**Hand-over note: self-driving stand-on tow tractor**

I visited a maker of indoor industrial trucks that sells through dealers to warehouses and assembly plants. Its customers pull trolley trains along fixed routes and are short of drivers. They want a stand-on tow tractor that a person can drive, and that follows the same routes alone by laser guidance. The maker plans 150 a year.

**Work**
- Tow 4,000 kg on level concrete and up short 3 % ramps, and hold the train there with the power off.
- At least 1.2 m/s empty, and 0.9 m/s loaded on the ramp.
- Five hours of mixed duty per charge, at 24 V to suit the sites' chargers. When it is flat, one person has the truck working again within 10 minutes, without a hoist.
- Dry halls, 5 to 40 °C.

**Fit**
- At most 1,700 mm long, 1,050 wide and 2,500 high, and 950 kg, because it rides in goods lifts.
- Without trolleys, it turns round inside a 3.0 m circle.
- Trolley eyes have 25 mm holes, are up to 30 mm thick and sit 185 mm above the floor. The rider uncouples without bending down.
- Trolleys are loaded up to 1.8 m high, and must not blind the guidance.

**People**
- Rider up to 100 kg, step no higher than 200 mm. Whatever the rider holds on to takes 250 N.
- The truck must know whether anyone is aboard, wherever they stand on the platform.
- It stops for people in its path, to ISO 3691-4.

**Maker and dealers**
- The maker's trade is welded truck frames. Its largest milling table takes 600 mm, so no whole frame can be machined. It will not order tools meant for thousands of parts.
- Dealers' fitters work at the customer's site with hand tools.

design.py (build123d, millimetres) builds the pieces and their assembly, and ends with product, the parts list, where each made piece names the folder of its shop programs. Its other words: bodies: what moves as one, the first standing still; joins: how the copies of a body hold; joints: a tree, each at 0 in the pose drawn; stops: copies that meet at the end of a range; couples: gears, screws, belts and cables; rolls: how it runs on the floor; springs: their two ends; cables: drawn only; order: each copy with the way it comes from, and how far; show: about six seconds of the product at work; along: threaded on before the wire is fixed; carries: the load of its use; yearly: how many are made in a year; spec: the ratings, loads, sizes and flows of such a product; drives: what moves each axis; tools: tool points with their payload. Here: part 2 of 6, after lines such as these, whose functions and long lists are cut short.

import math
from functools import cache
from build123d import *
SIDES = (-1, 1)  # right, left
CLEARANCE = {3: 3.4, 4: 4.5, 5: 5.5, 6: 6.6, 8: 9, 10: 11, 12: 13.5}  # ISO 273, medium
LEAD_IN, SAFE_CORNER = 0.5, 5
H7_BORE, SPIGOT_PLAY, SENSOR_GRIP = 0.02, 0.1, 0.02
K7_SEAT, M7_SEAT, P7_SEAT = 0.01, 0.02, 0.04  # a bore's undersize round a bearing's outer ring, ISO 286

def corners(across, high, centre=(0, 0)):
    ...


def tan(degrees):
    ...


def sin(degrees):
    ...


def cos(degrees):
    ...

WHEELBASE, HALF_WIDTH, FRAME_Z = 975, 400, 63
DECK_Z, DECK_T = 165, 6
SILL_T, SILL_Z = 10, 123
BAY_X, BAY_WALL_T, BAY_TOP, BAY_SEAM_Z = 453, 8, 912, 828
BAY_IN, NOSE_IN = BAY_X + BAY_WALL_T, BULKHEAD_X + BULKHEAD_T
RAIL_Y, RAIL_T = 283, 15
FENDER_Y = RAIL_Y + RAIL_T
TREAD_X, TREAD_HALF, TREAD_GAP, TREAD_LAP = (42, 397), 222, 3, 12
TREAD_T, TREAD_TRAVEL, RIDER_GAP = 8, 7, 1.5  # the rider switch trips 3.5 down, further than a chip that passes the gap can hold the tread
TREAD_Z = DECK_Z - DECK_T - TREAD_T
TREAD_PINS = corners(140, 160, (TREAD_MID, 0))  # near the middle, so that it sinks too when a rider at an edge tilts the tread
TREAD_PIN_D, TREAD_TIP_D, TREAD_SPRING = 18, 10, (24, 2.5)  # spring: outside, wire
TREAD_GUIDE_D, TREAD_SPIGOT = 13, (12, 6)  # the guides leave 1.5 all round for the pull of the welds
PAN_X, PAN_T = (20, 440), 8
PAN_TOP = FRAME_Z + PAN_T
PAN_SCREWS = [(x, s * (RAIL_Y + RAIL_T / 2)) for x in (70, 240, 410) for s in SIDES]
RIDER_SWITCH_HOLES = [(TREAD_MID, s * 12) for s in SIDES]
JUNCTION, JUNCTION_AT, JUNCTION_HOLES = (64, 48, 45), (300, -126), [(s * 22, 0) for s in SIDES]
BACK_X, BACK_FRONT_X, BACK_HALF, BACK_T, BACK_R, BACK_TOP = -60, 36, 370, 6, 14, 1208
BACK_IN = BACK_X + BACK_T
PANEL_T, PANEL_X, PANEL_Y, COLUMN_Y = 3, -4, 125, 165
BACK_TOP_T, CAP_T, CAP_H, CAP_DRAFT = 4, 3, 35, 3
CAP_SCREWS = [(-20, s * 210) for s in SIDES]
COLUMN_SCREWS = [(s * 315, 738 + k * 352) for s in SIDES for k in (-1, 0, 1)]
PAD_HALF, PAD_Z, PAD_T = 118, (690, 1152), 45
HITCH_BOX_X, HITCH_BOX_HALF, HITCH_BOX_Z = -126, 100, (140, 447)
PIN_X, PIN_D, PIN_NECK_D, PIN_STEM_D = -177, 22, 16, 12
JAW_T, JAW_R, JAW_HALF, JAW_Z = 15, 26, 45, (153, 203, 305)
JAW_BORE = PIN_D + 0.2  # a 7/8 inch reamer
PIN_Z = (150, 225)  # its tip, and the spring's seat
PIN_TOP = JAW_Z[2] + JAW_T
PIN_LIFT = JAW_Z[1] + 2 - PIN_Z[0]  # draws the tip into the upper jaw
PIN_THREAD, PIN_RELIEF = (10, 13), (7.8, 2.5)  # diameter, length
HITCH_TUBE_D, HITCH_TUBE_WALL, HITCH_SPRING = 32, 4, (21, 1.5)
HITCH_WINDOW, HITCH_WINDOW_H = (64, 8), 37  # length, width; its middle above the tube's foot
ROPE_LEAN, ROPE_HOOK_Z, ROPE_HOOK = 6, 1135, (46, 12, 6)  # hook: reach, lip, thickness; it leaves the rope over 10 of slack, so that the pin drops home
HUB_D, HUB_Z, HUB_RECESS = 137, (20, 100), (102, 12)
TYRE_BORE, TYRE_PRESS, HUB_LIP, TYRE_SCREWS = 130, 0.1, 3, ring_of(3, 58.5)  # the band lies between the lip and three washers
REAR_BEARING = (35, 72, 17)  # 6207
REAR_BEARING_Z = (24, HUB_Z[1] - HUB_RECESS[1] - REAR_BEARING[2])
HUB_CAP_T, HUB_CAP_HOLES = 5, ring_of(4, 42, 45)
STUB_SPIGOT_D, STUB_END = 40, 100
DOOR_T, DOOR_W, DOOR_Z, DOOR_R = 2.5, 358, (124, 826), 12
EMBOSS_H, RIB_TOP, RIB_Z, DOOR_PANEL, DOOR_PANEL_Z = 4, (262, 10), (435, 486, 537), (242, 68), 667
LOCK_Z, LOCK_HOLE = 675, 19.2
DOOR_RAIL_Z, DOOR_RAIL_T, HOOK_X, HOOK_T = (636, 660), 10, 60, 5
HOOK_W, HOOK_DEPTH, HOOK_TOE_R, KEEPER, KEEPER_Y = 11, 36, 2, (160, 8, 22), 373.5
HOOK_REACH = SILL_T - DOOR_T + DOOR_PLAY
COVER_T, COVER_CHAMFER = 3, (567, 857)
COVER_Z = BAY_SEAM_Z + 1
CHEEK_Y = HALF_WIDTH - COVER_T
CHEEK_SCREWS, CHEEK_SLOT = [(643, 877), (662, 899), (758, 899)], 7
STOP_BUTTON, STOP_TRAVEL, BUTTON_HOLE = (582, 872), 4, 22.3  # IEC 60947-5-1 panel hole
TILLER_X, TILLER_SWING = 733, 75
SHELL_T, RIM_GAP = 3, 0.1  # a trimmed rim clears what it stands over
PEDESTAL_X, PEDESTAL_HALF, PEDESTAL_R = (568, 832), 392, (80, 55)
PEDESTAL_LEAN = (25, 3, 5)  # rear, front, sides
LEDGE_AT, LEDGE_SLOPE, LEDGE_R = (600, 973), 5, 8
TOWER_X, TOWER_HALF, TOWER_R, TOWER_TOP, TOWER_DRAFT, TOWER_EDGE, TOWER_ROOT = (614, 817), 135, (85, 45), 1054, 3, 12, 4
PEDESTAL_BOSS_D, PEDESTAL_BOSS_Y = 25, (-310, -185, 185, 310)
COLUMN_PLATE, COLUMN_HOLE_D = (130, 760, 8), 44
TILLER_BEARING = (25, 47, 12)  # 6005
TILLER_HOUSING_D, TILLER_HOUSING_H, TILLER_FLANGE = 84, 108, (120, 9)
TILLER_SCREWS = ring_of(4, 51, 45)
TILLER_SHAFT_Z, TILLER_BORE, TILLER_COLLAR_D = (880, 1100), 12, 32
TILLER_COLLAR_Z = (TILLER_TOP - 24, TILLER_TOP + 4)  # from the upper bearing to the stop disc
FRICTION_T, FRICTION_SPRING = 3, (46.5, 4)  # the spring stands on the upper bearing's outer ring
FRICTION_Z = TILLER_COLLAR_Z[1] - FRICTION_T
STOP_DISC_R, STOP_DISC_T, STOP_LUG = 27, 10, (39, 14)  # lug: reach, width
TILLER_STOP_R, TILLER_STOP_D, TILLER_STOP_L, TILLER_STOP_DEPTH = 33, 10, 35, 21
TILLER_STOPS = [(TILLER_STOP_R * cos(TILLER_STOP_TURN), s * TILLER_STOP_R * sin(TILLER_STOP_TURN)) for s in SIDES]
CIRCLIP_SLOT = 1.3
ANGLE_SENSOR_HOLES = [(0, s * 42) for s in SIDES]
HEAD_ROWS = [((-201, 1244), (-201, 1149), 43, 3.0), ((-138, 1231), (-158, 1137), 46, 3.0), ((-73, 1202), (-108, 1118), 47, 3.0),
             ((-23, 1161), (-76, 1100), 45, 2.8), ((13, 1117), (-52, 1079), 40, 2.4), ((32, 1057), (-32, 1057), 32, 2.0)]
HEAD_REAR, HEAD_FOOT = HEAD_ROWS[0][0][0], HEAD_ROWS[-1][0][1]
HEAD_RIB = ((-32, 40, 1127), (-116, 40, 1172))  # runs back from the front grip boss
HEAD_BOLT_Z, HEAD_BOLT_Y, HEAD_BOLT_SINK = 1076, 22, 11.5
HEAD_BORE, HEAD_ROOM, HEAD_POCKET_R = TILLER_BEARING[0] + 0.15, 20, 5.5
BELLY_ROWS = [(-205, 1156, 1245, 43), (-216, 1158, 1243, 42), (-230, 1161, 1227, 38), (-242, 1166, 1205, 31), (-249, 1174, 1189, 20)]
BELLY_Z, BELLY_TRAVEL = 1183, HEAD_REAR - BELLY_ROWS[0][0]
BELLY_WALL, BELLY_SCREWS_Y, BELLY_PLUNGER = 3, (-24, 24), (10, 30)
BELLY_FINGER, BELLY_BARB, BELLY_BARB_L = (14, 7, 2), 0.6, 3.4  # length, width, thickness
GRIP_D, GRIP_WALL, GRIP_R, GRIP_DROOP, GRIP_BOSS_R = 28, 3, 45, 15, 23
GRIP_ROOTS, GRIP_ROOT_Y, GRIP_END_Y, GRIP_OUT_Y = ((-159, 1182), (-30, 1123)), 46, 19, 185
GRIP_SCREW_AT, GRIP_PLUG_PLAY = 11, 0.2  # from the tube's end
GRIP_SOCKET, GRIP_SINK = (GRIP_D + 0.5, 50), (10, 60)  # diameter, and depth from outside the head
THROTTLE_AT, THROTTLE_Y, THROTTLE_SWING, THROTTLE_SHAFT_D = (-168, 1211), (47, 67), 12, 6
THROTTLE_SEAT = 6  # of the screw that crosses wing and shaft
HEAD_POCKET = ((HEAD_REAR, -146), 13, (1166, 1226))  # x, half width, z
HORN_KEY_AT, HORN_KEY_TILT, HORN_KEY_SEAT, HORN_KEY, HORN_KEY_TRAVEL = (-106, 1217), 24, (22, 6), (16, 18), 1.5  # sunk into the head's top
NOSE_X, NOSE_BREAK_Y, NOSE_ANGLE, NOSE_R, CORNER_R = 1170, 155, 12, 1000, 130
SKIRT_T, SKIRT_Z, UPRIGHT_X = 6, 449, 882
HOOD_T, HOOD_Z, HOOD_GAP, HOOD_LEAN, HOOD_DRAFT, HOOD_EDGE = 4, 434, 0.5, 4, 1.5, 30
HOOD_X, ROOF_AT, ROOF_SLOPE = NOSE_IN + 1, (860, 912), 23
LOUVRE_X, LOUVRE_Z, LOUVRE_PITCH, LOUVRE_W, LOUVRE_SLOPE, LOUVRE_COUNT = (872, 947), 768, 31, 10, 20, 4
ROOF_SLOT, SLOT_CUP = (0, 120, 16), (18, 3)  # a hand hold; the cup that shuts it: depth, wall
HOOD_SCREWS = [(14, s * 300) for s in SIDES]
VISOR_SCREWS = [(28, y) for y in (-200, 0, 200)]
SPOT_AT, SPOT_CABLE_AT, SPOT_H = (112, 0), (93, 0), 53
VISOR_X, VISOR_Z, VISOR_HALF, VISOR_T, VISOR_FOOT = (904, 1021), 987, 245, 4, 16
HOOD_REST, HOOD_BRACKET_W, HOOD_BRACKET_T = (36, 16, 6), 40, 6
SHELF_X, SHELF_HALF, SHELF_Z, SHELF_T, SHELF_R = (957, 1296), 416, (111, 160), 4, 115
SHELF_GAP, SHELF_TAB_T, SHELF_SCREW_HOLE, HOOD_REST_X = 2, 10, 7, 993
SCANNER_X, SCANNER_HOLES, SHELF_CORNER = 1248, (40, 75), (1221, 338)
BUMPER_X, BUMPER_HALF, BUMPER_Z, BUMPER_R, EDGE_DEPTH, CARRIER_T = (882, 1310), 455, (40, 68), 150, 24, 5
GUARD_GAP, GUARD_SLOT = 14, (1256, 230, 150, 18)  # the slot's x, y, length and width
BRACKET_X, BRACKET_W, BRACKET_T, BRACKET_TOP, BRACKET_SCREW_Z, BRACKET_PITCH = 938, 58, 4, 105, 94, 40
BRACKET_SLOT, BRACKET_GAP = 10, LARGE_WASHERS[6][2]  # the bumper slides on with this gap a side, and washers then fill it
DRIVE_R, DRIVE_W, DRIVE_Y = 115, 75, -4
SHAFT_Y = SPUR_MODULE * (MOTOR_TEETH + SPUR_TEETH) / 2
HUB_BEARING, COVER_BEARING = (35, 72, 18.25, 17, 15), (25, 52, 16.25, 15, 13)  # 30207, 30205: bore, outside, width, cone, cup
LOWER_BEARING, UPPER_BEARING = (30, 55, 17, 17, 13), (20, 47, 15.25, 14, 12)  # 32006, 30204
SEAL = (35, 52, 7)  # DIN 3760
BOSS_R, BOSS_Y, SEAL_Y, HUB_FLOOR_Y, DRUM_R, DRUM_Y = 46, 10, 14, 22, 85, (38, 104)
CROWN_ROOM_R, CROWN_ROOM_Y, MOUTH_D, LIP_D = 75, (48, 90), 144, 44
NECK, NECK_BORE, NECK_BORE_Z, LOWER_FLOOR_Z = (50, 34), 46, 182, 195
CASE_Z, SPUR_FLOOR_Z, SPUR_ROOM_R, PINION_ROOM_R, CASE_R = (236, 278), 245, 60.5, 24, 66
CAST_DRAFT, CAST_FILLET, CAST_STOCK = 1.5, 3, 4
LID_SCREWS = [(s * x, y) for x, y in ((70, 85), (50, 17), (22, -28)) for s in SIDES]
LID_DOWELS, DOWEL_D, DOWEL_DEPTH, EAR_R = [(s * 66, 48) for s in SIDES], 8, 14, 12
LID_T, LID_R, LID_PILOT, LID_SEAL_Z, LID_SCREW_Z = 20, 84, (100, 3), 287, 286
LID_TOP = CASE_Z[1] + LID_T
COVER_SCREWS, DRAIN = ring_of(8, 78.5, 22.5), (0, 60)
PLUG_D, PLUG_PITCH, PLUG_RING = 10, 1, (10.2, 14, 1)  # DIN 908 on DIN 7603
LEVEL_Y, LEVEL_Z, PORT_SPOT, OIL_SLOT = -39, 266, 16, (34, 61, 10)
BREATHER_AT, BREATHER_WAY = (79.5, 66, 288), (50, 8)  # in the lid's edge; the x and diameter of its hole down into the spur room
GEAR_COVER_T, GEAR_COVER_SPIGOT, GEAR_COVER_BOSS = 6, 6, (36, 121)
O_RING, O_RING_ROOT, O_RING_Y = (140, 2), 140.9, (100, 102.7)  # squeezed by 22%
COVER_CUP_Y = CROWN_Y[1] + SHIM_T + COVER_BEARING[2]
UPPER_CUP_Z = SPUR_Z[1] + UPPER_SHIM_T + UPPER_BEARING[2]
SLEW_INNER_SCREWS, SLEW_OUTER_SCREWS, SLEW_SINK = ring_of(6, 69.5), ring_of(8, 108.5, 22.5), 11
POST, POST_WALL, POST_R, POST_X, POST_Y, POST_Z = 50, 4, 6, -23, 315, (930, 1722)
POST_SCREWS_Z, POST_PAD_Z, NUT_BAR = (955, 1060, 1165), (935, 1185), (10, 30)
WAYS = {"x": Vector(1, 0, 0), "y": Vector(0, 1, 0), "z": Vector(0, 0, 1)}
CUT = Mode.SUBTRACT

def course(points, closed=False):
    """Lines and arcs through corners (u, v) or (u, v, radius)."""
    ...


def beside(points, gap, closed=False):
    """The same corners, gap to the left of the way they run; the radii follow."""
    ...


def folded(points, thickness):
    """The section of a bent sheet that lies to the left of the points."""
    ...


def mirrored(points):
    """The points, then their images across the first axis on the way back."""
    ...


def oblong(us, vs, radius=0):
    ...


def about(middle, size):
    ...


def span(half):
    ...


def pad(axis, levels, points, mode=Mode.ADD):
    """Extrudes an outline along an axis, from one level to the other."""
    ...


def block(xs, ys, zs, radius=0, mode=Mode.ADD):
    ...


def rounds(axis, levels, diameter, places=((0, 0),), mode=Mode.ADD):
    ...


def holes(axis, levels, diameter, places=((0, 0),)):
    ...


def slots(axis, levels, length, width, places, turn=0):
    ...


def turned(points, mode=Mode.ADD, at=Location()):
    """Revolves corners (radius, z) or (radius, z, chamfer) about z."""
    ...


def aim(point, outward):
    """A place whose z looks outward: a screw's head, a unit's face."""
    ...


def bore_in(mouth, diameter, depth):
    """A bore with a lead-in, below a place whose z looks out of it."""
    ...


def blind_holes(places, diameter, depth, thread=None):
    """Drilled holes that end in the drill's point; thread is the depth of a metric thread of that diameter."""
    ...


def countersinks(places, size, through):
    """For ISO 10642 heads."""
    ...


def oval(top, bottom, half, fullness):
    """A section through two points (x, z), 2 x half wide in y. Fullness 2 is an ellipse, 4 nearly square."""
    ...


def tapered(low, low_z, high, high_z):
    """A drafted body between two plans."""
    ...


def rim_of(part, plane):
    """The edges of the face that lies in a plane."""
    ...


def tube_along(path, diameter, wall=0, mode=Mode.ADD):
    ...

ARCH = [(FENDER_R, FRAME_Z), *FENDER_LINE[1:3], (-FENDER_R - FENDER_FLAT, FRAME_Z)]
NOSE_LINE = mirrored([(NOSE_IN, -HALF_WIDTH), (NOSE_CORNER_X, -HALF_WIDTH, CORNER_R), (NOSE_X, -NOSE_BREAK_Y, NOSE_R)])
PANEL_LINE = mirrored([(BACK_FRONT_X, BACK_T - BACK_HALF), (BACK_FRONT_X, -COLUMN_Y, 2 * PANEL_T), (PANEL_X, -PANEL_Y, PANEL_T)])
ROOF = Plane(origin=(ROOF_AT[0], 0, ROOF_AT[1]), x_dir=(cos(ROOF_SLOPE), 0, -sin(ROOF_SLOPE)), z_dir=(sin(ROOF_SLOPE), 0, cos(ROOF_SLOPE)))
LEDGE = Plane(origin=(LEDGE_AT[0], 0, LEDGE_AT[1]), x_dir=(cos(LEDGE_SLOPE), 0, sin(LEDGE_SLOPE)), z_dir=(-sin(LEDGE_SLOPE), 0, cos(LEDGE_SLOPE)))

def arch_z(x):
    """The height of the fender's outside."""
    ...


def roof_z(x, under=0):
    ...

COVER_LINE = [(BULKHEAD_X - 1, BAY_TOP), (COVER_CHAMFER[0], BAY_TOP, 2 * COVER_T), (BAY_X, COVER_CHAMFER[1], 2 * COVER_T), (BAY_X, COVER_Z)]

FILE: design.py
def make_hood_bracket():
    reach = ROOF_AT[0] + 34
    with BuildPart() as bracket:
        pad("y", about(0, HOOD_BRACKET_W), folded([(reach, roof_z(reach, HOOD_T)), (NOSE_IN, roof_z(NOSE_IN, HOOD_T), 2 * HOOD_BRACKET_T), (NOSE_IN, BAY_TOP - 52)], HOOD_BRACKET_T))
        with Locations(ROOF.offset(-HOOD_T) * Pos(HOOD_SCREWS[0][0], 0)):
            Cylinder(3, 2 * HOOD_BRACKET_T + 1, mode=CUT)
    return bracket.part


def make_stub_axle():
    seat = REAR_BEARING[0] / 2
    with BuildPart() as axle:
        turned([(0, -RAIL_T - 8), (STUB_SPIGOT_D / 2, -RAIL_T - 8, 1), (STUB_SPIGOT_D / 2, 0), (25, 0), (25, 16), (22.5, 20), (22.5, REAR_BEARING_Z[0]),
                (seat, REAR_BEARING_Z[0]), (seat, STUB_END, 1), (0, STUB_END)])
    return axle.part


# ---------------------------------------------------------------- Backrest and hitch

def make_backrest_shell():
    line = mirrored([(BACK_FRONT_X, BACK_HALF), (BACK_X, BACK_HALF, BACK_R)])
    bend_x = BACK_X + BACK_R
    with BuildPart() as shell:
        pad("z", (FRAME_Z, BACK_TOP), folded(line, BACK_T))
        for s in SIDES:
            block((BACK_X, bend_x), (s * RAIL_Y, s * HALF_WIDTH), (FRAME_Z, math.ceil(arch_z(bend_x))), mode=CUT)
            pad("y", (s * RAIL_Y, s * HALF_WIDTH), ARCH, CUT)
        holes("x", (BACK_X, BACK_IN), CLEARANCE[8], [(s * POST_Y, z) for s in SIDES for z in POST_SCREWS_Z])
    return shell.part


def make_backrest_panel():
    with BuildPart() as panel:
        pad("z", (DECK_Z, BACK_TOP), folded(PANEL_LINE, PANEL_T))
        holes("x", (0, BACK_FRONT_X), 5, COLUMN_SCREWS)
        for s in SIDES:
            block((0, BACK_FRONT_X), (s * RAIL_Y, s * HALF_WIDTH), (DECK_Z, arch_z(BACK_FRONT_X - PANEL_T) + 0.1), mode=CUT)
    return panel.part


def backrest_plan(grown):
    plan = mirrored([(BACK_X, -BACK_HALF, BACK_R), (BACK_FRONT_X, -BACK_HALF, 3), (BACK_FRONT_X, -COLUMN_Y, 12), (PANEL_X, -PANEL_Y, 14)])
    return beside(plan, -grown, closed=True)


def post_holes(levels, play):
    for s in SIDES:
        block(about(POST_X, POST + play), about(s * POST_Y, POST + play), levels, 4, CUT)


def make_backrest_top():
    with BuildPart() as top:
        pad("z", (0, BACK_TOP_T), backrest_plan(-2))
        post_holes((0, BACK_TOP_T), 1)
        holes("z", (0, BACK_TOP_T), 4, CAP_SCREWS)
    return top.part


@cache
def cap_form(inset, below=0):
    """The backrest cap's body with its top on z = 0; inset gives its inside, below lengthens it for the tool."""
    grown = CAP_T + 1.5 - inset
    with BuildPart() as form:
        add(tapered(backrest_plan(grown + (CAP_H + below) * tan(CAP_DRAFT)), -CAP_H - below, backrest_plan(grown + inset * tan(CAP_DRAFT)), -inset))
        fillet(rim_of(form.part, Plane.XY), CAP_T + 3.5 - inset)
    return form.part


def make_backrest_cap():
    with BuildPart() as cap:
        add(cap_form(0))
        add(cap_form(CAP_T, 5), mode=CUT)
        post_holes((-CAP_T - 0.5, 0), 2)
        holes("z", (-CAP_T, 0), CLEARANCE[4], CAP_SCREWS)
    return cap.part


def make_back_pad():
    with BuildPart() as cushion:
        pad("x", (0, PAD_T), oblong(span(PAD_HALF), PAD_Z, 10))
    return cushion.part


def make_post_pad():
    levels = 0, POST_X - POST / 2 - BACK_IN
    with BuildPart() as spacer:
        block(levels, about(0, POST - 10), POST_PAD_Z)
        holes("x", levels, CLEARANCE[8], [(0, z) for z in POST_SCREWS_Z])
    return spacer.part


def make_hitch_box():
    with BuildPart() as box:
        pad("z", HITCH_BOX_Z, folded(mirrored([(BACK_X, HITCH_BOX_HALF), (HITCH_BOX_X, HITCH_BOX_HALF, BACK_R)]), BACK_T))
    return box.part


def jaw(hole):
    """About the hitch pin."""
    with BuildPart() as plate:
        with BuildSketch():
            with BuildLine():
                arc = CenterArc((0, 0), JAW_R, 110, 140)
                Polyline(arc @ 1, (HITCH_BOX_X - PIN_X, -JAW_HALF), (HITCH_BOX_X - PIN_X, JAW_HALF), arc @ 0)
            make_face()
            Circle(hole / 2, mode=CUT)
        extrude(amount=JAW_T)
    return plate.part


def make_hitch_jaw():
    return jaw(JAW_BORE)


def make_hitch_top():
    return jaw(PIN_STEM_D + 0.5)


def make_hitch_tube():
    levels = 0, JAW_Z[2] - JAW_Z[1] - JAW_T
    with BuildPart() as tube:
        rounds("z", levels, HITCH_TUBE_D)
        holes("z", levels, HITCH_TUBE_D - 2 * HITCH_TUBE_WALL)
        slots("y", span(HITCH_TUBE_D), *HITCH_WINDOW, [(0, HITCH_WINDOW_H)], 90)
    return tube.part


def make_hitch_pin():
    """The neck inside the spring stops the lift under the top plate, and the eye nut tightens on the stem's shoulder"""
    (tip, seat), neck, (size, length), (root, width) = PIN_Z, JAW_Z[2] - PIN_LIFT, PIN_THREAD, PIN_RELIEF
    with BuildPart() as pin:
        turned([(0, tip), (PIN_D / 2, tip, 3), (PIN_D / 2, seat, LEAD_IN), (PIN_NECK_D / 2, seat), (PIN_NECK_D / 2, neck, LEAD_IN), (PIN_STEM_D / 2, neck), (PIN_STEM_D / 2, PIN_TOP),
                (root / 2, PIN_TOP), (root / 2, PIN_TOP + width), (size / 2, PIN_TOP + width), (size / 2, PIN_TOP + length, 1), (0, PIN_TOP + length)])
    return pin.part


def coil(spring, length):
    with BuildPart() as tube:
        rounds("z", (0, length), spring[0])
        holes("z", (0, length), spring[0] - 2 * spring[1])
    return tube.part


def make_hitch_spring():
    return coil(HITCH_SPRING, JAW_Z[2] - PIN_Z[1])


def make_rope_hook():
    """Welded to the backrest; the pull rope's loop hangs in its notch, whose floor lies on z = 0"""
    reach, lip, thick = ROPE_HOOK
    with BuildPart() as hook:
        pad("y", about(0, thick), [(0, -30), (0, 0), (8 - reach, 0, 3), (8 - reach, lip, 3), (-reach, lip, 3), (-reach, -10, 8)])
    return hook.part


# ---------------------------------------------------------------- Sprung platform

def make_floor_pan():
    with BuildPart() as pan:
        block(PAN_X, span(FENDER_Y), (0, PAN_T), 3)
        holes("z", (0, PAN_T), TREAD_GUIDE_D, TREAD_PINS)
        holes("z", (0, PAN_T), CLEARANCE[6], PAN_SCREWS)
        holes("z", (0, PAN_T), CLEARANCE[5], RIDER_SWITCH_HOLES)
        holes("z", (0, PAN_T), CLEARANCE[4], shifted(JUNCTION_AT, JUNCTION_HOLES))
    return pan.part


def make_tread_plate():
    with BuildPart() as plate:
        block((TREAD_X[0] - TREAD_LAP, TREAD_X[1] + TREAD_LAP), span(TREAD_HALF + TREAD_LAP), (0, TREAD_T), 10)
        holes("z", (0, TREAD_T), TREAD_SPIGOT[0] + 0.2, TREAD_PINS)
    return plate.part


def make_tread_pin():
    """Its spigot is plug-welded from above, so that the spring stands on clean plate."""
    shoulder, spigot, top = PAN_TOP + TREAD_TRAVEL, TREAD_SPIGOT[0] / 2, TREAD_Z + TREAD_SPIGOT[1]
    with BuildPart() as pin:
        turned([(0, FRAME_Z), (TREAD_TIP_D / 2, FRAME_Z, 1), (TREAD_TIP_D / 2, shoulder), (TREAD_PIN_D / 2, shoulder, LEAD_IN), (TREAD_PIN_D / 2, TREAD_Z, LEAD_IN),
                (spigot, TREAD_Z), (spigot, top, 1), (0, top)])
    return pin.part


def make_tread_spring():
    return coil(TREAD_SPRING, TREAD_Z - PAN_TOP)


def make_mat():
    with BuildPart() as mat:
        block((TREAD_X[0] + TREAD_GAP, TREAD_X[1] - TREAD_GAP), span(TREAD_HALF - TREAD_GAP), (0, DECK_T), 5)
    return mat.part


# ---------------------------------------------------------------- Rear wheel

def make_rear_hub():
    (inner, outer), seat, floor = HUB_Z, (REAR_BEARING[1] - M7_SEAT) / 2, HUB_Z[1] - HUB_RECESS[1]
    rim, lip = (TYRE_BORE + TYRE_PRESS) / 2, outer - HUB_LIP
    first, second = REAR_BEARING_Z[0] + REAR_BEARING[2], REAR_BEARING_Z[1]
    with BuildPart() as hub:
        turned([(seat, inner, 1), (rim, inner, 1), (rim, lip), (HUB_D / 2, lip), (HUB_D / 2, outer, 1), (HUB_RECESS[0] / 2, outer, 1), (HUB_RECESS[0] / 2, floor), (seat, floor, LEAD_IN),
                (seat, second), (seat - 4, second), (seat - 4, first), (seat, first)])
        blind_holes([Pos(x, y, floor) for x, y in HUB_CAP_HOLES], 5, 14, thread=10)
        blind_holes([aim((x, y, inner), (0, 0, -1)) for x, y in TYRE_SCREWS], 6, 17, thread=13)
    return hub.part


def make_hub_cap():
    with BuildPart() as cap:
        rounds("z", (0, HUB_CAP_T), HUB_RECESS[0] - 3)
        holes("z", (0, HUB_CAP_T), 55)
        countersinks([Pos(x, y, HUB_CAP_T) for x, y in HUB_CAP_HOLES], 5, HUB_CAP_T)
    return cap.part


def make_bearing_spacer():
    bore, length = REAR_BEARING[0] / 2 + 0.25, REAR_BEARING_Z[1] - REAR_BEARING_Z[0] - REAR_BEARING[2]
    with BuildPart() as spacer:
        turned([(bore, 0, LEAD_IN), (22, 0, LEAD_IN), (22, length, LEAD_IN), (bore, length, LEAD_IN)])
    return spacer.part


# ---------------------------------------------------------------- Battery doors and bay cover

DOOR_FORMS = [(*RIB_TOP, RIB_TOP[1] / 2, z) for z in RIB_Z] + [(*DOOR_PANEL, 3, DOOR_PANEL_Z)]  # flat top: length, width, radius; height above the floor


def make_door():
    """Lies flat, outside up; y is the height above the floor."""
    with BuildPart() as door:
        block(about(0, DOOR_W), DOOR_Z, (0, DOOR_T), DOOR_R)
        for level, mode in ((DOOR_T, Mode.ADD), (0, CUT)):
            for length, width, radius, z in DOOR_FORMS:
                top = oblong(about(0, length), about(z, width), radius)
                add(tapered(beside(top, -EMBOSS_H, closed=True), level, top, level + EMBOSS_H), mode=mode)
        holes("z", (0, DOOR_T + EMBOSS_H), LOCK_HOLE, [(0, LOCK_Z)])
    return door.part


def make_door_hook():
    """In the door's frame; its finger drops between sill and keeper, and holds the unlocked door leaning"""
    front, back, toe = -HOOK_REACH, -HOOK_REACH - HOOK_W, SILL_Z - HOOK_DEPTH
    with BuildPart() as hook:
        pad("x", about(0, HOOK_T), [(SILL_Z, 0), (SILL_Z + 36, 0), (SILL_Z + 16, back, 4), (toe, back, HOOK_TOE_R), (toe, front - 4), (toe + 10, front), (SILL_Z, front)])
    return hook.part


def make_bay_cover():
    levels = BAY_TOP - COVER_T, BAY_TOP
    with BuildPart() as cover:
        pad("y", span(CHEEK_Y), folded(COVER_LINE, COVER_T))
        holes("z", levels, COLUMN_HOLE_D, [(TILLER_X, 0)])
        holes("z", levels, CLEARANCE[8], [(TILLER_X + x, y) for x, y in TILLER_SCREWS])
        holes("z", levels, CLEARANCE[6], [(TILLER_X, y) for y in PEDESTAL_BOSS_Y])
    return cover.part


def make_cheek():
    levels = about(0, COVER_T)
    with BuildPart() as cheek:
        pad("y", levels, [*COVER_LINE, (COVER_LINE[0][0], COVER_Z)])
        holes("y", levels, BUTTON_HOLE, [STOP_BUTTON])
        slots("y", levels, CHEEK_SLOT, CLEARANCE[4], CHEEK_SCREWS)
    return cheek.part


def make_column_plate():
    """Stiffens the cover under the handlebar"""
    levels = 0, COLUMN_PLATE[2]
    with BuildPart() as plate:
        block(about(0, COLUMN_PLATE[0]), about(0, COLUMN_PLATE[1]), levels, 10)
        holes("z", levels, COLUMN_HOLE_D)
        holes("z", levels, 8, TILLER_SCREWS)
        holes("z", levels, 4, ANGLE_SENSOR_HOLES)
        holes("z", levels, CLEARANCE[6], [(0, y) for y in PEDESTAL_BOSS_Y])
    return plate.part


# ---------------------------------------------------------------- Formed covers

def pedestal_plan(z, inset):
    rear, front, side = [(z - BAY_TOP) * tan(lean) + inset / cos(lean) for lean in PEDESTAL_LEAN]
    return mirrored([(PEDESTAL_X[0] + rear, side - PEDESTAL_HALF, PEDESTAL_R[0] - side), (PEDESTAL_X[1] - front, side - PEDESTAL_HALF, PEDESTAL_R[1] - side)])


def tower_plan(z, inset):
    plan = mirrored([(TOWER_X[0], -TOWER_HALF, TOWER_R[0]), (TOWER_X[1], -TOWER_HALF, TOWER_R[1])])
    return beside(plan, inset + (z - LEDGE_AT[1]) * tan(TOWER_DRAFT), closed=True)


@cache
def pedestal_form(inset, below=0):
    ledge, low, high = LEDGE.offset(-inset), BAY_TOP - below, TOWER_TOP - inset
    with BuildPart() as form:
        add(tapered(pedestal_plan(low, inset), low, pedestal_plan(1000, inset), 1000))
        split(bisect_by=ledge, keep=Keep.BOTTOM)
        fillet(rim_of(form.part, ledge), LEDGE_R - inset)
        add(tapered(tower_plan(960, inset), 960, tower_plan(high, inset), high))
        fillet(rim_of(form.part, Plane.XY), TOWER_EDGE - inset)
        shelf = next(f for f in form.faces().filter_by(GeomType.PLANE) if f.inner_wires())
        fillet(shelf.inner_wires()[0].edges(), TOWER_ROOT + inset)
    return form.part


def make_pedestal():
    with BuildPart() as pedestal:
        add(pedestal_form(0, -RIM_GAP))
        add(pedestal_form(SHELL_T, 5), mode=CUT)
        holes("z", (TOWER_TOP - SHELL_T, TOWER_TOP), TILLER_COLLAR_D + 2, [(TILLER_X, 0)])
    return pedestal.part


PEDESTAL_BOSS_H = LEDGE_AT[1] + (TILLER_X - LEDGE_AT[0]) * tan(LEDGE_SLOPE) - SHELL_T / cos(LEDGE_SLOPE) - BAY_TOP


def make_pedestal_boss():
    with BuildPart() as boss:
        rounds("z", (0, PEDESTAL_BOSS_H + 5), PEDESTAL_BOSS_D)
        split(bisect_by=Plane(origin=(0, 0, PEDESTAL_BOSS_H), z_dir=LEDGE.z_dir), keep=Keep.BOTTOM)
        blind_holes([aim((0, 0, 0), (0, 0, -1))], 6, 22, thread=18)
    return boss.part


def hood_plan(z, inset, rear):
    setback = (z - SKIRT_Z) * (tan(HOOD_LEAN) - tan(HOOD_DRAFT))
    line = beside(NOSE_LINE, SKIRT_T + HOOD_GAP + inset + (z - HOOD_Z) * tan(HOOD_DRAFT))
    return [(rear, line[0][1]), *[(x - setback - 1, y, r) for x, y, r in line[1:-1]], (rear, line[-1][1])]


@cache
def hood_form(inset, below=0, behind=0):
    roof, low, high = ROOF.offset(-inset), HOOD_Z - below, BAY_TOP + 60
    with BuildPart() as form:
        add(tapered(hood_plan(low, inset, HOOD_X - 60), low, hood_plan(high, inset, HOOD_X - 60), high))
        split(bisect_by=roof, keep=Keep.BOTTOM)
        fillet([e for e in rim_of(form.part, roof) if e.center().X > HOOD_X - 59], HOOD_EDGE - inset)
        split(bisect_by=Plane.YZ.offset(HOOD_X - behind), keep=Keep.TOP)
    return form.part


LOUVRE_L = (LOUVRE_X[1] - LOUVRE_X[0]) / cos(LOUVRE_SLOPE)
LOUVRES = [(sum(LOUVRE_X) / 2, LOUVRE_Z + LOUVRE_L / 2 * sin(LOUVRE_SLOPE) - k * LOUVRE_PITCH) for k in range(LOUVRE_COUNT)]
ROOF_HOLES = [(HOOD_SCREWS, CLEARANCE[6]), (VISOR_SCREWS, CLEARANCE[5]), ([SPOT_AT], CLEARANCE[8]), ([SPOT_CABLE_AT], 7)]


def louvre_place(side, x, z):
    """Just outside a flank, its x along the louvre; it lies parallel to the other flank."""
    y = hood_plan(z, 0, HOOD_X)[-1][1] + 1.5
    return Plane(origin=(x, side * y, z), x_dir=(1, 0, 0), z_dir=(0, side * cos(HOOD_DRAFT), -sin(HOOD_DRAFT))).location * Rot(0, 0, side * LOUVRE_SLOPE)


def make_hood():
    with BuildPart() as hood:
        add(hood_form(0, -RIM_GAP))
        add(hood_form(HOOD_T, 5, 5), mode=CUT)
        with BuildSketch(*[louvre_place(s, x, z) for s in SIDES for x, z in LOUVRES]):
            SlotOverall(LOUVRE_L + LOUVRE_W, LOUVRE_W)
        extrude(amount=-2 * HOOD_T, mode=CUT)
        with BuildSketch(ROOF):
            with Locations((ROOF_SLOT[0], 0)):
                SlotOverall(*ROOF_SLOT[1:], rotation=90)
            for places, diameter in ROOF_HOLES:
                with Locations(*places):
                    Circle(diameter / 2)
        extrude(amount=-HOOD_T - 1, mode=CUT)
    return hood.part


def make_slot_cup():
    """Glued under the roof's slot, so that nothing falls on the power panel"""
    (long, wide), (deep, wall) = ROOF_SLOT[1:], SLOT_CUP
    with BuildPart() as cup:
        block(about(0, wide + 2 * wall + 2), about(0, long + 2 * wall + 2), (-deep - wall, 0), wide / 2 + wall)
        slots("z", (-deep, 0), long, wide, [(0, 0)], 90)
    return cup.part


def make_visor():
    """The angle plate over the spot lamp."""
    heel = (ROOF * Pos(VISOR_FOOT, 0)).position
    line = [(VISOR_X[1], VISOR_Z), (VISOR_X[0], VISOR_Z, 2 * VISOR_T), (VISOR_X[0], roof_z(VISOR_X[0], -VISOR_T), VISOR_T),
            (heel.X + VISOR_T * sin(ROOF_SLOPE), heel.Z + VISOR_T * cos(ROOF_SLOPE))]
    with BuildPart() as visor:
        pad("y", span(VISOR_HALF), folded(line, VISOR_T))
        with Locations(*[ROOF * Pos(*place) for place in VISOR_SCREWS]):
            Cylinder(2, 2 * VISOR_T + 1, mode=CUT)
        fillet(visor.edges().filter_by(Axis.Z).group_by(Axis.X)[-1], SAFE_CORNER)
    return visor.part


# ---------------------------------------------------------------- Shelf and bumper

SHELF_LINE = mirrored([(SHELF_X[0], -SHELF_HALF), (SHELF_X[1], -SHELF_HALF, SHELF_R)])
BUMPER_LINE = mirrored([(BUMPER_X[0], -BUMPER_HALF), (BUMPER_X[1], -BUMPER_HALF, BUMPER_R)])
SCANNER_SCREWS = corners(*SCANNER_HOLES, (SCANNER_X, 0))
SHELF_SCREWS = [(SHELF_CORNER[0] + (u - v) * cos(45), s * (SHELF_CORNER[1] + (u + v) * sin(45))) for s in SIDES for u, v in corners(*SCANNER_HOLES)]


def make_shelf():
    """Lifts off with the scanner when its eight screws are out."""
    levels = SHELF_Z[1] - SHELF_T, SHELF_Z[1]
    with BuildPart() as shelf:
        pad("z", levels, beside(SHELF_LINE, SHELF_T))
        pad("z", levels, beside(NOSE_LINE, -SHELF_GAP), CUT)
        holes("z", levels, CLEARANCE[5], SCANNER_SCREWS)
        holes("z", levels, SHELF_SCREW_HOLE, SHELF_SCREWS)
    return shelf.part


def make_shelf_lip():
    with BuildPart() as lip:
        pad("z", SHELF_Z, folded(SHELF_LINE, SHELF_T))
    return lip.part


def make_shelf_tab():
    """Welded to the skirt's left corner under the shelf, and turned over for the right"""
    levels = about(0, SHELF_TAB_T)
    with BuildPart() as tab:
        pad("z", levels, [(1110, 262), (1232, 262, 10), (1280, 326, 10), (1210, 398, 10), (1060, 345)])
        pad("z", levels, NOSE_LINE, CUT)
        holes("z", levels, 5, [(x, y) for x, y in SHELF_SCREWS if y > 0])
    return tab.part


def make_bumper_carrier():
    with BuildPart() as carrier:
        pad("z", BUMPER_Z, folded(beside(BUMPER_LINE, EDGE_DEPTH), CARRIER_T))
    return carrier.part


def bumper_arm(reach, plate=None):
    """x runs outward from the skirt."""
    low = BUMPER_Z[1] - BRACKET_T - 2
    with BuildPart() as arm:
        pad("y", about(0, BRACKET_W), folded([(0, BRACKET_TOP), (0, low, 2 * BRACKET_T), (reach - EDGE_DEPTH - CARRIER_T, low)], BRACKET_T))
        if plate:
            pad("z", (low, low + BRACKET_T), plate)
            x, y, long, wide = GUARD_SLOT
            slots("z", (low, low + BRACKET_T), long, wide, [(x - NOSE_X, s * y) for s in SIDES], 90)
        slots("x", (0, BRACKET_T), BRACKET_SLOT, CLEARANCE[6], [(s * BRACKET_PITCH / 2, BRACKET_SCREW_Z) for s in SIDES])
    return arm.part


def make_bumper_bracket():
    return bumper_arm(BUMPER_HALF - HALF_WIDTH - BRACKET_GAP)


def make_bumper_stay():
    """Its wide plate guards the scanner from below."""
    inside = EDGE_DEPTH + CARRIER_T
    front, side = BUMPER_X[1] - NOSE_X - inside, BUMPER_HALF - inside
    return bumper_arm(BUMPER_X[1] - NOSE_X, mirrored([(GUARD_GAP, 12 - side, 4), (GUARD_GAP + 20, 12 - side, 4), (front, BUMPER_R - BUMPER_HALF)]))


# ---------------------------------------------------------------- Handlebar, about its axis

def make_tiller_housing():
    seat, width, top, waist = (TILLER_BEARING[1] - K7_SEAT) / 2, TILLER_BEARING[2], TILLER_HOUSING_H, 20
    well, upper = TILLER_BEARING[1] / 2 + LEAD_IN, TILLER_COLLAR_Z[0] - BAY_TOP
    with BuildPart() as housing:
        turned([(seat, 0, LEAD_IN), (TILLER_FLANGE[0] / 2, 0, 1), (TILLER_FLANGE[0] / 2, TILLER_FLANGE[1], 1), (TILLER_HOUSING_D / 2, TILLER_FLANGE[1]), (TILLER_HOUSING_D / 2, top, 1),
                (well, top, LEAD_IN), (well, upper + 2), (seat, upper), (seat, upper - width), (waist, upper - width), (waist, width), (seat, width)])
        holes("z", (0, TILLER_FLANGE[1]), CLEARANCE[8], TILLER_SCREWS)
        blind_holes([Pos(x, y, top) for x, y in TILLER_STOPS], TILLER_STOP_D, TILLER_STOP_DEPTH)
    return housing.part


def make_tiller_shaft():
    (foot, top), (low, high), seat, collar, bore = TILLER_SHAFT_Z, TILLER_COLLAR_Z, TILLER_BEARING[0] / 2, TILLER_COLLAR_D / 2, TILLER_BORE / 2
    with BuildPart() as shaft:
        turned([(bore, foot), (seat, foot, 1), (seat, BAY_TOP - CIRCLIP_SLOT), (seat - 0.55, BAY_TOP - CIRCLIP_SLOT), (seat - 0.55, BAY_TOP), (seat, BAY_TOP),  # DIN 471 groove
                (seat, low), (collar, low, LEAD_IN), (collar, high, LEAD_IN), (seat, high), (seat, top, 1), (bore, top)])
        holes("y", span(collar), 6, [(0, HEAD_BOLT_Z)])
    return shaft.part


def make_stop_disc():
    """Its lug meets the stop pins, and its underside rubs on the friction washer"""
    levels, (reach, width) = (0, STOP_DISC_T), STOP_LUG
    with BuildPart() as disc:
        rounds("z", levels, 2 * STOP_DISC_R)
        block((0, reach), about(0, width), levels, 2)
        holes("z", levels, TILLER_BEARING[0] + 0.4)
    return disc.part


def make_friction_washer():
    """Floats on the stop pins; pressed up with 390 N, it holds the handlebar with 2 N m"""
    levels = 0, FRICTION_T
    with BuildPart() as washer:
        rounds("z", levels, TILLER_HOUSING_D)
        holes("z", levels, TILLER_COLLAR_D + 2)
        holes("z", levels, TILLER_STOP_D + 0.4, TILLER_STOPS)
    return washer.part


def make_friction_spring():
    return coil(FRICTION_SPRING, FRICTION_Z - TILLER_COLLAR_Z[0])


GRIP_WAY = Vector(0, -cos(GRIP_DROOP), -sin(GRIP_DROOP))  # of the right grip's legs


def grip_point(root, y):
    return Vector(root[0], -GRIP_ROOT_Y, root[1]) + GRIP_WAY * ((y - GRIP_ROOT_Y) / cos(GRIP_DROOP))


GRIP_BAR = grip_point(GRIP_ROOTS[1], 0) - grip_point(GRIP_ROOTS[0], 0)
GRIP_PLANE = Plane(origin=grip_point(GRIP_ROOTS[0], GRIP_END_Y), x_dir=GRIP_WAY, z_dir=GRIP_WAY.cross(GRIP_BAR))
GRIP_LEG = (GRIP_OUT_Y - GRIP_END_Y) / cos(GRIP_DROOP)
GRIP_SKEW, GRIP_SPAN = GRIP_BAR.dot(GRIP_PLANE.x_dir), GRIP_BAR.dot(GRIP_PLANE.y_dir)
GRIP_HOLES = [(GRIP_SCREW_AT, 0), (GRIP_SKEW + GRIP_SCREW_AT, GRIP_SPAN)]
GRIP_SCREW_SEAT = GRIP_D / 2 + 7.5


def across(side, point):
    """A point or direction of the right side, on either side."""
    return Vector(point.X, -side * point.Y, point.Z)


def grip_place(side):
    return Plane(origin=across(side, GRIP_PLANE.origin), x_dir=across(side, GRIP_PLANE.x_dir), z_dir=across(side, GRIP_PLANE.z_dir) * -side).location


def grip_screws():
    return [aim(across(s, GRIP_PLANE.from_local_coords((*hole, -GRIP_SCREW_SEAT))), across(s, -GRIP_PLANE.z_dir)) for s in SIDES for hole in GRIP_HOLES]


GRIP_LINE = [(0, 0), (GRIP_LEG, 0, GRIP_R), (GRIP_LEG + GRIP_SKEW, GRIP_SPAN, GRIP_R), (GRIP_SKEW, GRIP_SPAN)]


def make_grip():
    with BuildPart() as grip:
        tube_along(course(GRIP_LINE), GRIP_D, GRIP_WALL)
        holes("z", span(GRIP_D), CLEARANCE[5], GRIP_HOLES)
    return grip.part


def make_grip_plug():
    """Welded into each end of a grip, to give its screw a full thread"""
    radius = (GRIP_D - GRIP_PLUG_PLAY) / 2 - GRIP_WALL
    with BuildPart() as plug:
        turned([(0, -GRIP_SCREW_AT), (radius, -GRIP_SCREW_AT, 1), (radius, GRIP_SCREW_AT, 1), (0, GRIP_SCREW_AT)])
        holes("x", span(radius), 5)
    return plug.part

@cache
def head_body():
    with BuildPart() as head:
        add(Solid.make_loft([oval(*row) for row in HEAD_ROWS]))
        for s in SIDES:
            front = aim(across(s, grip_point(GRIP_ROOTS[1], GRIP_ROOT_Y)), across(s, GRIP_WAY))
            with BuildSketch(aim((GRIP_ROOTS[1][0], s * GRIP_END_Y, GRIP_ROOTS[1][1]), (0, s, 0))) as foot:
                Circle(GRIP_BOSS_R + 1)
            with BuildSketch(front) as collar:
                Circle(GRIP_BOSS_R)
            loft([foot.sketch, collar.sketch], ruled=True)
            turned([(0, 0), (GRIP_BOSS_R, 0), (GRIP_BOSS_R - 3, 9), (GRIP_BOSS_R - 6, 13), (0, 13)], at=front)
            root, tip = [Vector(x, s * y, z) for x, y, z in HEAD_RIB]
            reach = (tip - root).length
            turned([(0, 0), (17, 0), (11, reach - 10), (8, reach - 3), (3, reach), (0, reach)], at=aim(root, tip - root))
    return head.part


def head_core(prints):
    """The wires' room, from the shaft to the switches"""
    rear, floor = HEAD_REAR - prints, TILLER_SHAFT_Z[1] + 3
    with BuildPart() as core:
        pad("y", about(0, HEAD_ROOM), [(rear, 1170), (-185, 1170, 20), (-150, 1148, 60), (-104, 1128, 60), (-62, floor, 20), (9, floor), (9, floor + 8, 10),
                                       (-26, 1152, 100), (-78, 1189, 100), (-146, 1220, 60), (rear, 1220)])
        rounds("z", (HEAD_FOOT - prints, floor + 1), HEAD_ROOM - 3)
        turned([(0, 0), (33, 0, 12), (33, 86, 15), (0, 86)], at=aim((-134, 0, 1178), (cos(28), 0, -sin(28))))
    return core.part


def grip_sockets():
    return [aim(across(s, grip_point(root, GRIP_END_Y)), across(s, GRIP_WAY)) for s in SIDES for root in GRIP_ROOTS]


HORN_SEAT = aim((HORN_KEY_AT[0], 0, HORN_KEY_AT[1]), (sin(HORN_KEY_TILT), 0, cos(HORN_KEY_TILT)))


def make_head():
    """The handlebar's switch head."""
    xs, half, zs = HEAD_POCKET
    with BuildPart() as head:
        add(head_body())
        add(head_core(1), mode=CUT)
        for at in grip_sockets():
            turned([(0, 0), (GRIP_SOCKET[0] / 2, 0), (GRIP_SOCKET[0] / 2, GRIP_SOCKET[1]), (0, GRIP_SOCKET[1])], CUT, at)
        for at in grip_screws():
            turned([(0, -9), (CLEARANCE[5] / 2, -9), (CLEARANCE[5] / 2, 0), (GRIP_SINK[0] / 2, 0), (GRIP_SINK[0] / 2, GRIP_SINK[1]), (0, GRIP_SINK[1])], CUT, at)
        bore_in(aim((0, 0, HEAD_FOOT), (0, 0, -1)), HEAD_BORE, TILLER_SHAFT_Z[1] - HEAD_FOOT)
        for s in SIDES:
            holes("y", (0, s * 50), CLEARANCE[6], [(0, HEAD_BOLT_Z)])
            holes("y", (s * HEAD_BOLT_Y, s * 50), HEAD_BOLT_SINK, [(0, HEAD_BOLT_Z)])
        pad("x", xs, oblong(span(half), zs, HEAD_POCKET_R), CUT)
        holes("y", span(THROTTLE_Y[0]), THROTTLE_SHAFT_D + 0.4, [THROTTLE_AT])
        blind_holes([aim((HEAD_REAR, y, BELLY_Z), (-1, 0, 0)) for y in BELLY_SCREWS_Y], 4, 13, thread=10)
        (seat, sunk), (barrel, long) = HORN_KEY_SEAT, HORN_KEY
        turned([(0, -long), (barrel / 2, -long), (barrel / 2, 0), (seat / 2, 0), (seat / 2, sunk), (0, sunk)], CUT, HORN_SEAT)
    return head.part


def make_belly_button():
    """A shell that snaps on the switch's square plunger with square-backed barbs, and lands on the head before the switch bottoms."""
    wall, tip, end = BELLY_WALL, BELLY_ROWS[-1][0], HEAD_REAR - BELLY_PLUNGER[1]
    (long, wide, thick), inside, barb = BELLY_FINGER, BELLY_PLUNGER[0] / 2 + 0.15, BELLY_PLUNGER[0] / 2 - BELLY_BARB
    mouth = end + long
    inner = [(x + wall * k / (len(BELLY_ROWS) - 1), bottom + wall, top - wall, half - wall) for k, (x, bottom, top, half) in enumerate(BELLY_ROWS)]
    with BuildPart() as button:
        for rows, mode in ((BELLY_ROWS, Mode.ADD), (inner, CUT)):
            add(Solid.make_loft([oval((x, top), (x, bottom), half, 3.1) for x, bottom, top, half in rows]), mode=mode)
        block((tip + 2, end), span(inside + thick), about(BELLY_Z, 2 * (inside + thick)))
        for s in SIDES:
            block((end, mouth), about(0, wide), (BELLY_Z + s * inside, BELLY_Z + s * (inside + thick))[::s])
            finger = [(end, inside), (mouth - BELLY_BARB_L, inside), (mouth - BELLY_BARB_L, barb), (mouth - 2.2, barb), (mouth, inside), (mouth, inside + thick), (end, inside + thick)]
            pad("z", about(BELLY_Z, wide), [(x, s * y) for x, y in finger])
    return button.part


def make_throttle():
    """A thumb wing that arches over the grip's root, about the throttle shaft."""
    thick = THROTTLE_Y[1] - THROTTLE_Y[0]
    with BuildPart() as wing:
        pad("y", about(0, thick), [(-36, -30, 8), (-19, -48, 3), (-17, -9, 10), (23, -7, 9), (32, -26, 2), (38, -24, 2), (29, 5, 12), (14, 11, 14), (-10, 8, 16), (-29, -10, 20)])
        fillet([e for f in wing.faces().filter_by(Axis.Y) for e in f.outer_wire().edges()], 1.5)
        holes("y", about(0, thick), THROTTLE_SHAFT_D + 0.2)
        holes("z", span(12), 3.2)
        holes("z", (THROTTLE_SEAT, 12), 6.2)
    return wing.part


def make_throttle_shaft():
    radius, half = THROTTLE_SHAFT_D / 2, THROTTLE_Y[1]
    with BuildPart() as shaft:
        turned([(0, -half), (radius, -half, LEAD_IN), (radius, half, LEAD_IN), (0, half)])
        holes("y", span(radius), 3, [(0, s * sum(THROTTLE_Y) / 2) for s in SIDES])
    return shaft.part


# ---------------------------------------------------------------- Drive unit, about the steering axis

AXLE = Plane(origin=(0, 0, DRIVE_R), x_dir=(1, 0, 0), z_dir=(0, 1, 0)).location  # its z is y: the wheel's axis
UPRIGHT = Pos(0, SHAFT_Y, 0)
# Diameter, mouth and floor: the cover's spigot, the hub bearing, the seal and its lip
AXLE_BORES = [(MOUTH_D, DRUM_Y[1], CROWN_ROOM_Y[1] - 6), (HUB_BEARING[1] - P7_SEAT, CROWN_ROOM_Y[0], HUB_FLOOR_Y), (SEAL[1], HUB_FLOOR_Y, SEAL_Y), (LIP_D, SEAL_Y, BOSS_Y - 1)]


def case_outline(level, grown=0):
    """The spur case seen from above: round over the gear, and drawn out to its screws."""
    with BuildSketch(Plane.XY.offset(level)) as outline:
        with BuildLine():
            crown = CenterArc((0, SHAFT_Y), CASE_R + grown, 50, 80)
            add(course(case_corners(crown @ 1, crown @ 0, grown)))
        make_face()
    return outline.sketch


def case_corners(left, right, grown):
    half = LID_SCREWS[1][0] + EAR_R + grown
    shoulder = right.Y - (half - right.X) * tan(40)
    side = [(half, shoulder, EAR_R + grown), (half - 3, 38, 30), (32 + grown, -40 - grown, EAR_R + grown)]
    return [(left.X, left.Y), *[(-x, y, r) for x, y, r in side], (0, -41 - grown), *side[::-1], (right.X, right.Y)]


def drafted(axis, level, way):
    """Takes off what lies beyond a level, with draft away from the parting at x = 0."""
    far, fall = 200, 200 * tan(CAST_DRAFT)
    outline = [(-far, level - way * fall), (0, level), (far, level - way * fall), (far, level + way * far), (-far, level + way * far)]
    pad({"y": "z", "z": "y"}[axis], span(400), outline, CUT)


@cache
def housing_body():
    """The gearbox housing's outside as cast, with stock on the two faces that are machined."""
    with BuildPart() as case:
        extrude(case_outline(CASE_Z[0]), CASE_Z[1] - CASE_Z[0] + CAST_STOCK, dir=WAYS["z"])
        drafted("z", CASE_Z[0], -1)
        drafted("z", CASE_Z[1] + CAST_STOCK - 0.5, 1)
    with BuildPart() as drum:
        rounds("y", (DRUM_Y[0], DRUM_Y[1] + CAST_STOCK), 2 * DRUM_R, [(0, DRIVE_R)])
        drafted("y", DRUM_Y[0] + 0.5, -1)
        drafted("y", DRUM_Y[1] + CAST_STOCK - 0.5, 1)
    with BuildPart() as boss:
        rounds("y", (BOSS_Y - 1, CROWN_ROOM_Y[0]), 2 * BOSS_R, [(0, DRIVE_R)])
        drafted("y", BOSS_Y, -1)
    with BuildPart() as body:
        add([case.part, drum.part, boss.part])
        with BuildSketch(Plane.XY.offset(DRIVE_R + 40)):
            with Locations((0, SHAFT_Y + 0.2)):
                Ellipse(NECK[0], NECK[1] - 0.5)
        extrude(amount=SPUR_FLOOR_Z - DRIVE_R - 40)
        fillet(body.faces().filter_by(GeomType.EXTRUSION).edges().filter_by(GeomType.LINE, reverse=True), CAST_FILLET)
        boss_faces = [f for f in body.faces().filter_by(GeomType.CYLINDER) if f.radius and abs(f.radius - BOSS_R) < 0.1]
        fillet([e for f in boss_faces for e in f.edges() if e.center().Y > DRUM_Y[0] - 5], CAST_FILLET)
    return body.part


@cache
def housing_core(prints):
    """The rooms as cast, with stock in the bores; prints lengthens the core out through the three openings."""
    with BuildPart() as core:
        turned([(0, BOSS_Y - 1 - prints), (LIP_D / 2 - 3, BOSS_Y - 1 - prints), (LIP_D / 2 - 3, HUB_FLOOR_Y + 3), (HUB_BEARING[1] / 2 - 3, HUB_FLOOR_Y + 3),
                (HUB_BEARING[1] / 2 - 3, CROWN_ROOM_Y[0]), (CROWN_ROOM_R, CROWN_ROOM_Y[0], 4), (CROWN_ROOM_R, CROWN_ROOM_Y[1] - 6), (MOUTH_D / 2 - 3, CROWN_ROOM_Y[1]),
                (MOUTH_D / 2 - 3, DRUM_Y[1] + prints), (0, DRUM_Y[1] + prints)], at=AXLE)
        rounds("z", (DRIVE_R, SPUR_FLOOR_Z), NECK_BORE - 6, [(0, SHAFT_Y)])
        for y, radius in ((SHAFT_Y, SPUR_ROOM_R), (0, PINION_ROOM_R)):
            with BuildPart() as room:
                rounds("z", (SPUR_FLOOR_Z, CASE_Z[1] + prints), 2 * radius, [(0, y)])
                fillet(room.edges().sort_by(Axis.Z)[0], CAST_FILLET)
    return core.part


def make_gear_housing():
    top = CASE_Z[1]
    with BuildPart() as housing:
        add(housing_body())
        add(housing_core(CAST_STOCK), mode=CUT)
        split(bisect_by=Plane.XY.offset(top), keep=Keep.BOTTOM)
        holes("y", (DRUM_Y[1], DRUM_Y[1] + CAST_STOCK), 2 * (DRUM_R + CAST_FILLET), [(0, DRIVE_R)])
        bore_in(UPRIGHT * Pos(0, 0, SPUR_FLOOR_Z), LOWER_BEARING[1] - P7_SEAT, SPUR_FLOOR_Z - LOWER_FLOOR_Z)
        holes("z", (NECK_BORE_Z, top), NECK_BORE, [(0, SHAFT_Y)])
        for diameter, mouth, floor in AXLE_BORES:
            bore_in(AXLE * Pos(0, 0, mouth), diameter, mouth - floor)
        blind_holes([Pos(x, y, top) for x, y in LID_SCREWS], 8, 25, thread=20)
        blind_holes([Pos(x, y, top) for x, y in LID_DOWELS], DOWEL_D, DOWEL_DEPTH + 1)
        blind_holes([AXLE * Pos(x, y, DRUM_Y[1]) for x, y in COVER_SCREWS], 6, 16, thread=12)
        holes("y", (LEVEL_Y - 5, LEVEL_Y), PORT_SPOT, [(0, LEVEL_Z)])
        holes("y", (LEVEL_Y, 0), PLUG_D, [(0, LEVEL_Z)])
    return housing.part


def lid_outline(level):
    with BuildSketch(Plane.XY.offset(level)) as outline:
        add(case_outline(0))
        Circle(LID_R)
        fillet([v for v in outline.vertices() if abs(math.hypot(v.X, v.Y) - LID_R) < 0.01 and v.Y > 5], 20)
    return outline.sketch


def make_gear_lid():
    levels = CASE_Z[1], LID_TOP
    with BuildPart() as lid:
        extrude(lid_outline(levels[0]), LID_T, dir=WAYS["z"])
        bore_in(Pos(0, 0, LID_TOP), *LID_PILOT)
        bore_in(Pos(0, 0, LID_TOP - LID_PILOT[1]), SEAL[1], LID_TOP - LID_PILOT[1] - LID_SEAL_Z)
        holes("z", levels, LIP_D)
        bore_in(aim((0, SHAFT_Y, levels[0]), (0, 0, -1)), UPPER_BEARING[1] - P7_SEAT, UPPER_CUP_Z - levels[0])
        holes("z", (levels[0], UPPER_CUP_Z + 1), UPPER_BEARING[1] - 9, [(0, SHAFT_Y)])
        holes("z", levels, CLEARANCE[8], LID_SCREWS)
        holes("z", (LID_SCREW_Z, LID_TOP), 15, LID_SCREWS)
        holes("z", levels, DOWEL_D + 0.03, LID_DOWELS)
        blind_holes([Pos(x, y, LID_TOP) for x, y in SLEW_INNER_SCREWS], 10, 16.6, thread=14.3)  # blind: two stand over the oil
        (near, far, wide), (x, y, z), (way_x, way_d) = OIL_SLOT, BREATHER_AT, BREATHER_WAY
        slots("z", (levels[0], UPPER_CUP_Z + 1), far - near, wide, [(0, (near + far) / 2)], 90)
        holes("x", (x, x + 5), PORT_SPOT, [(y, z)])
        turned([(0, 0), (PLUG_D / 2, 0), (PLUG_D / 2, -12), ((PLUG_D - PLUG_PITCH) / 2, -12), ((PLUG_D - PLUG_PITCH) / 2, way_x - x - 2), (0, way_x - x - 2 - (PLUG_D - PLUG_PITCH) / 2 / tan(59))],
               CUT, aim(BREATHER_AT, (1, 0, 0)))
        blind_holes([aim((way_x, y, levels[0]), (0, 0, -1))], way_d, z - levels[0] - 1)
    return lid.part


def make_gear_cover():
    face, seat, spigot = DRUM_Y[1], (COVER_BEARING[1] - P7_SEAT) / 2, (MOUTH_D - SPIGOT_PLAY) / 2
    inside, outside = face - GEAR_COVER_SPIGOT, face + GEAR_COVER_T
    with BuildPart() as cover:
        turned([(0, COVER_CUP_Y + 1), (seat - 4, COVER_CUP_Y + 1), (seat - 4, COVER_CUP_Y), (seat, COVER_CUP_Y), (seat, inside, LEAD_IN), (spigot, inside, 1),
                (spigot, O_RING_Y[0]), (O_RING_ROOT / 2, O_RING_Y[0]), (O_RING_ROOT / 2, O_RING_Y[1]), (spigot, O_RING_Y[1]), (spigot, face),
                (DRUM_R, face), (DRUM_R, outside, 1), (GEAR_COVER_BOSS[0], outside), (*GEAR_COVER_BOSS, 3), (0, GEAR_COVER_BOSS[1])])
        holes("z", (face, outside), CLEARANCE[6], COVER_SCREWS)
        holes("z", (inside, outside), PLUG_D, [DRAIN])
    return cover.part
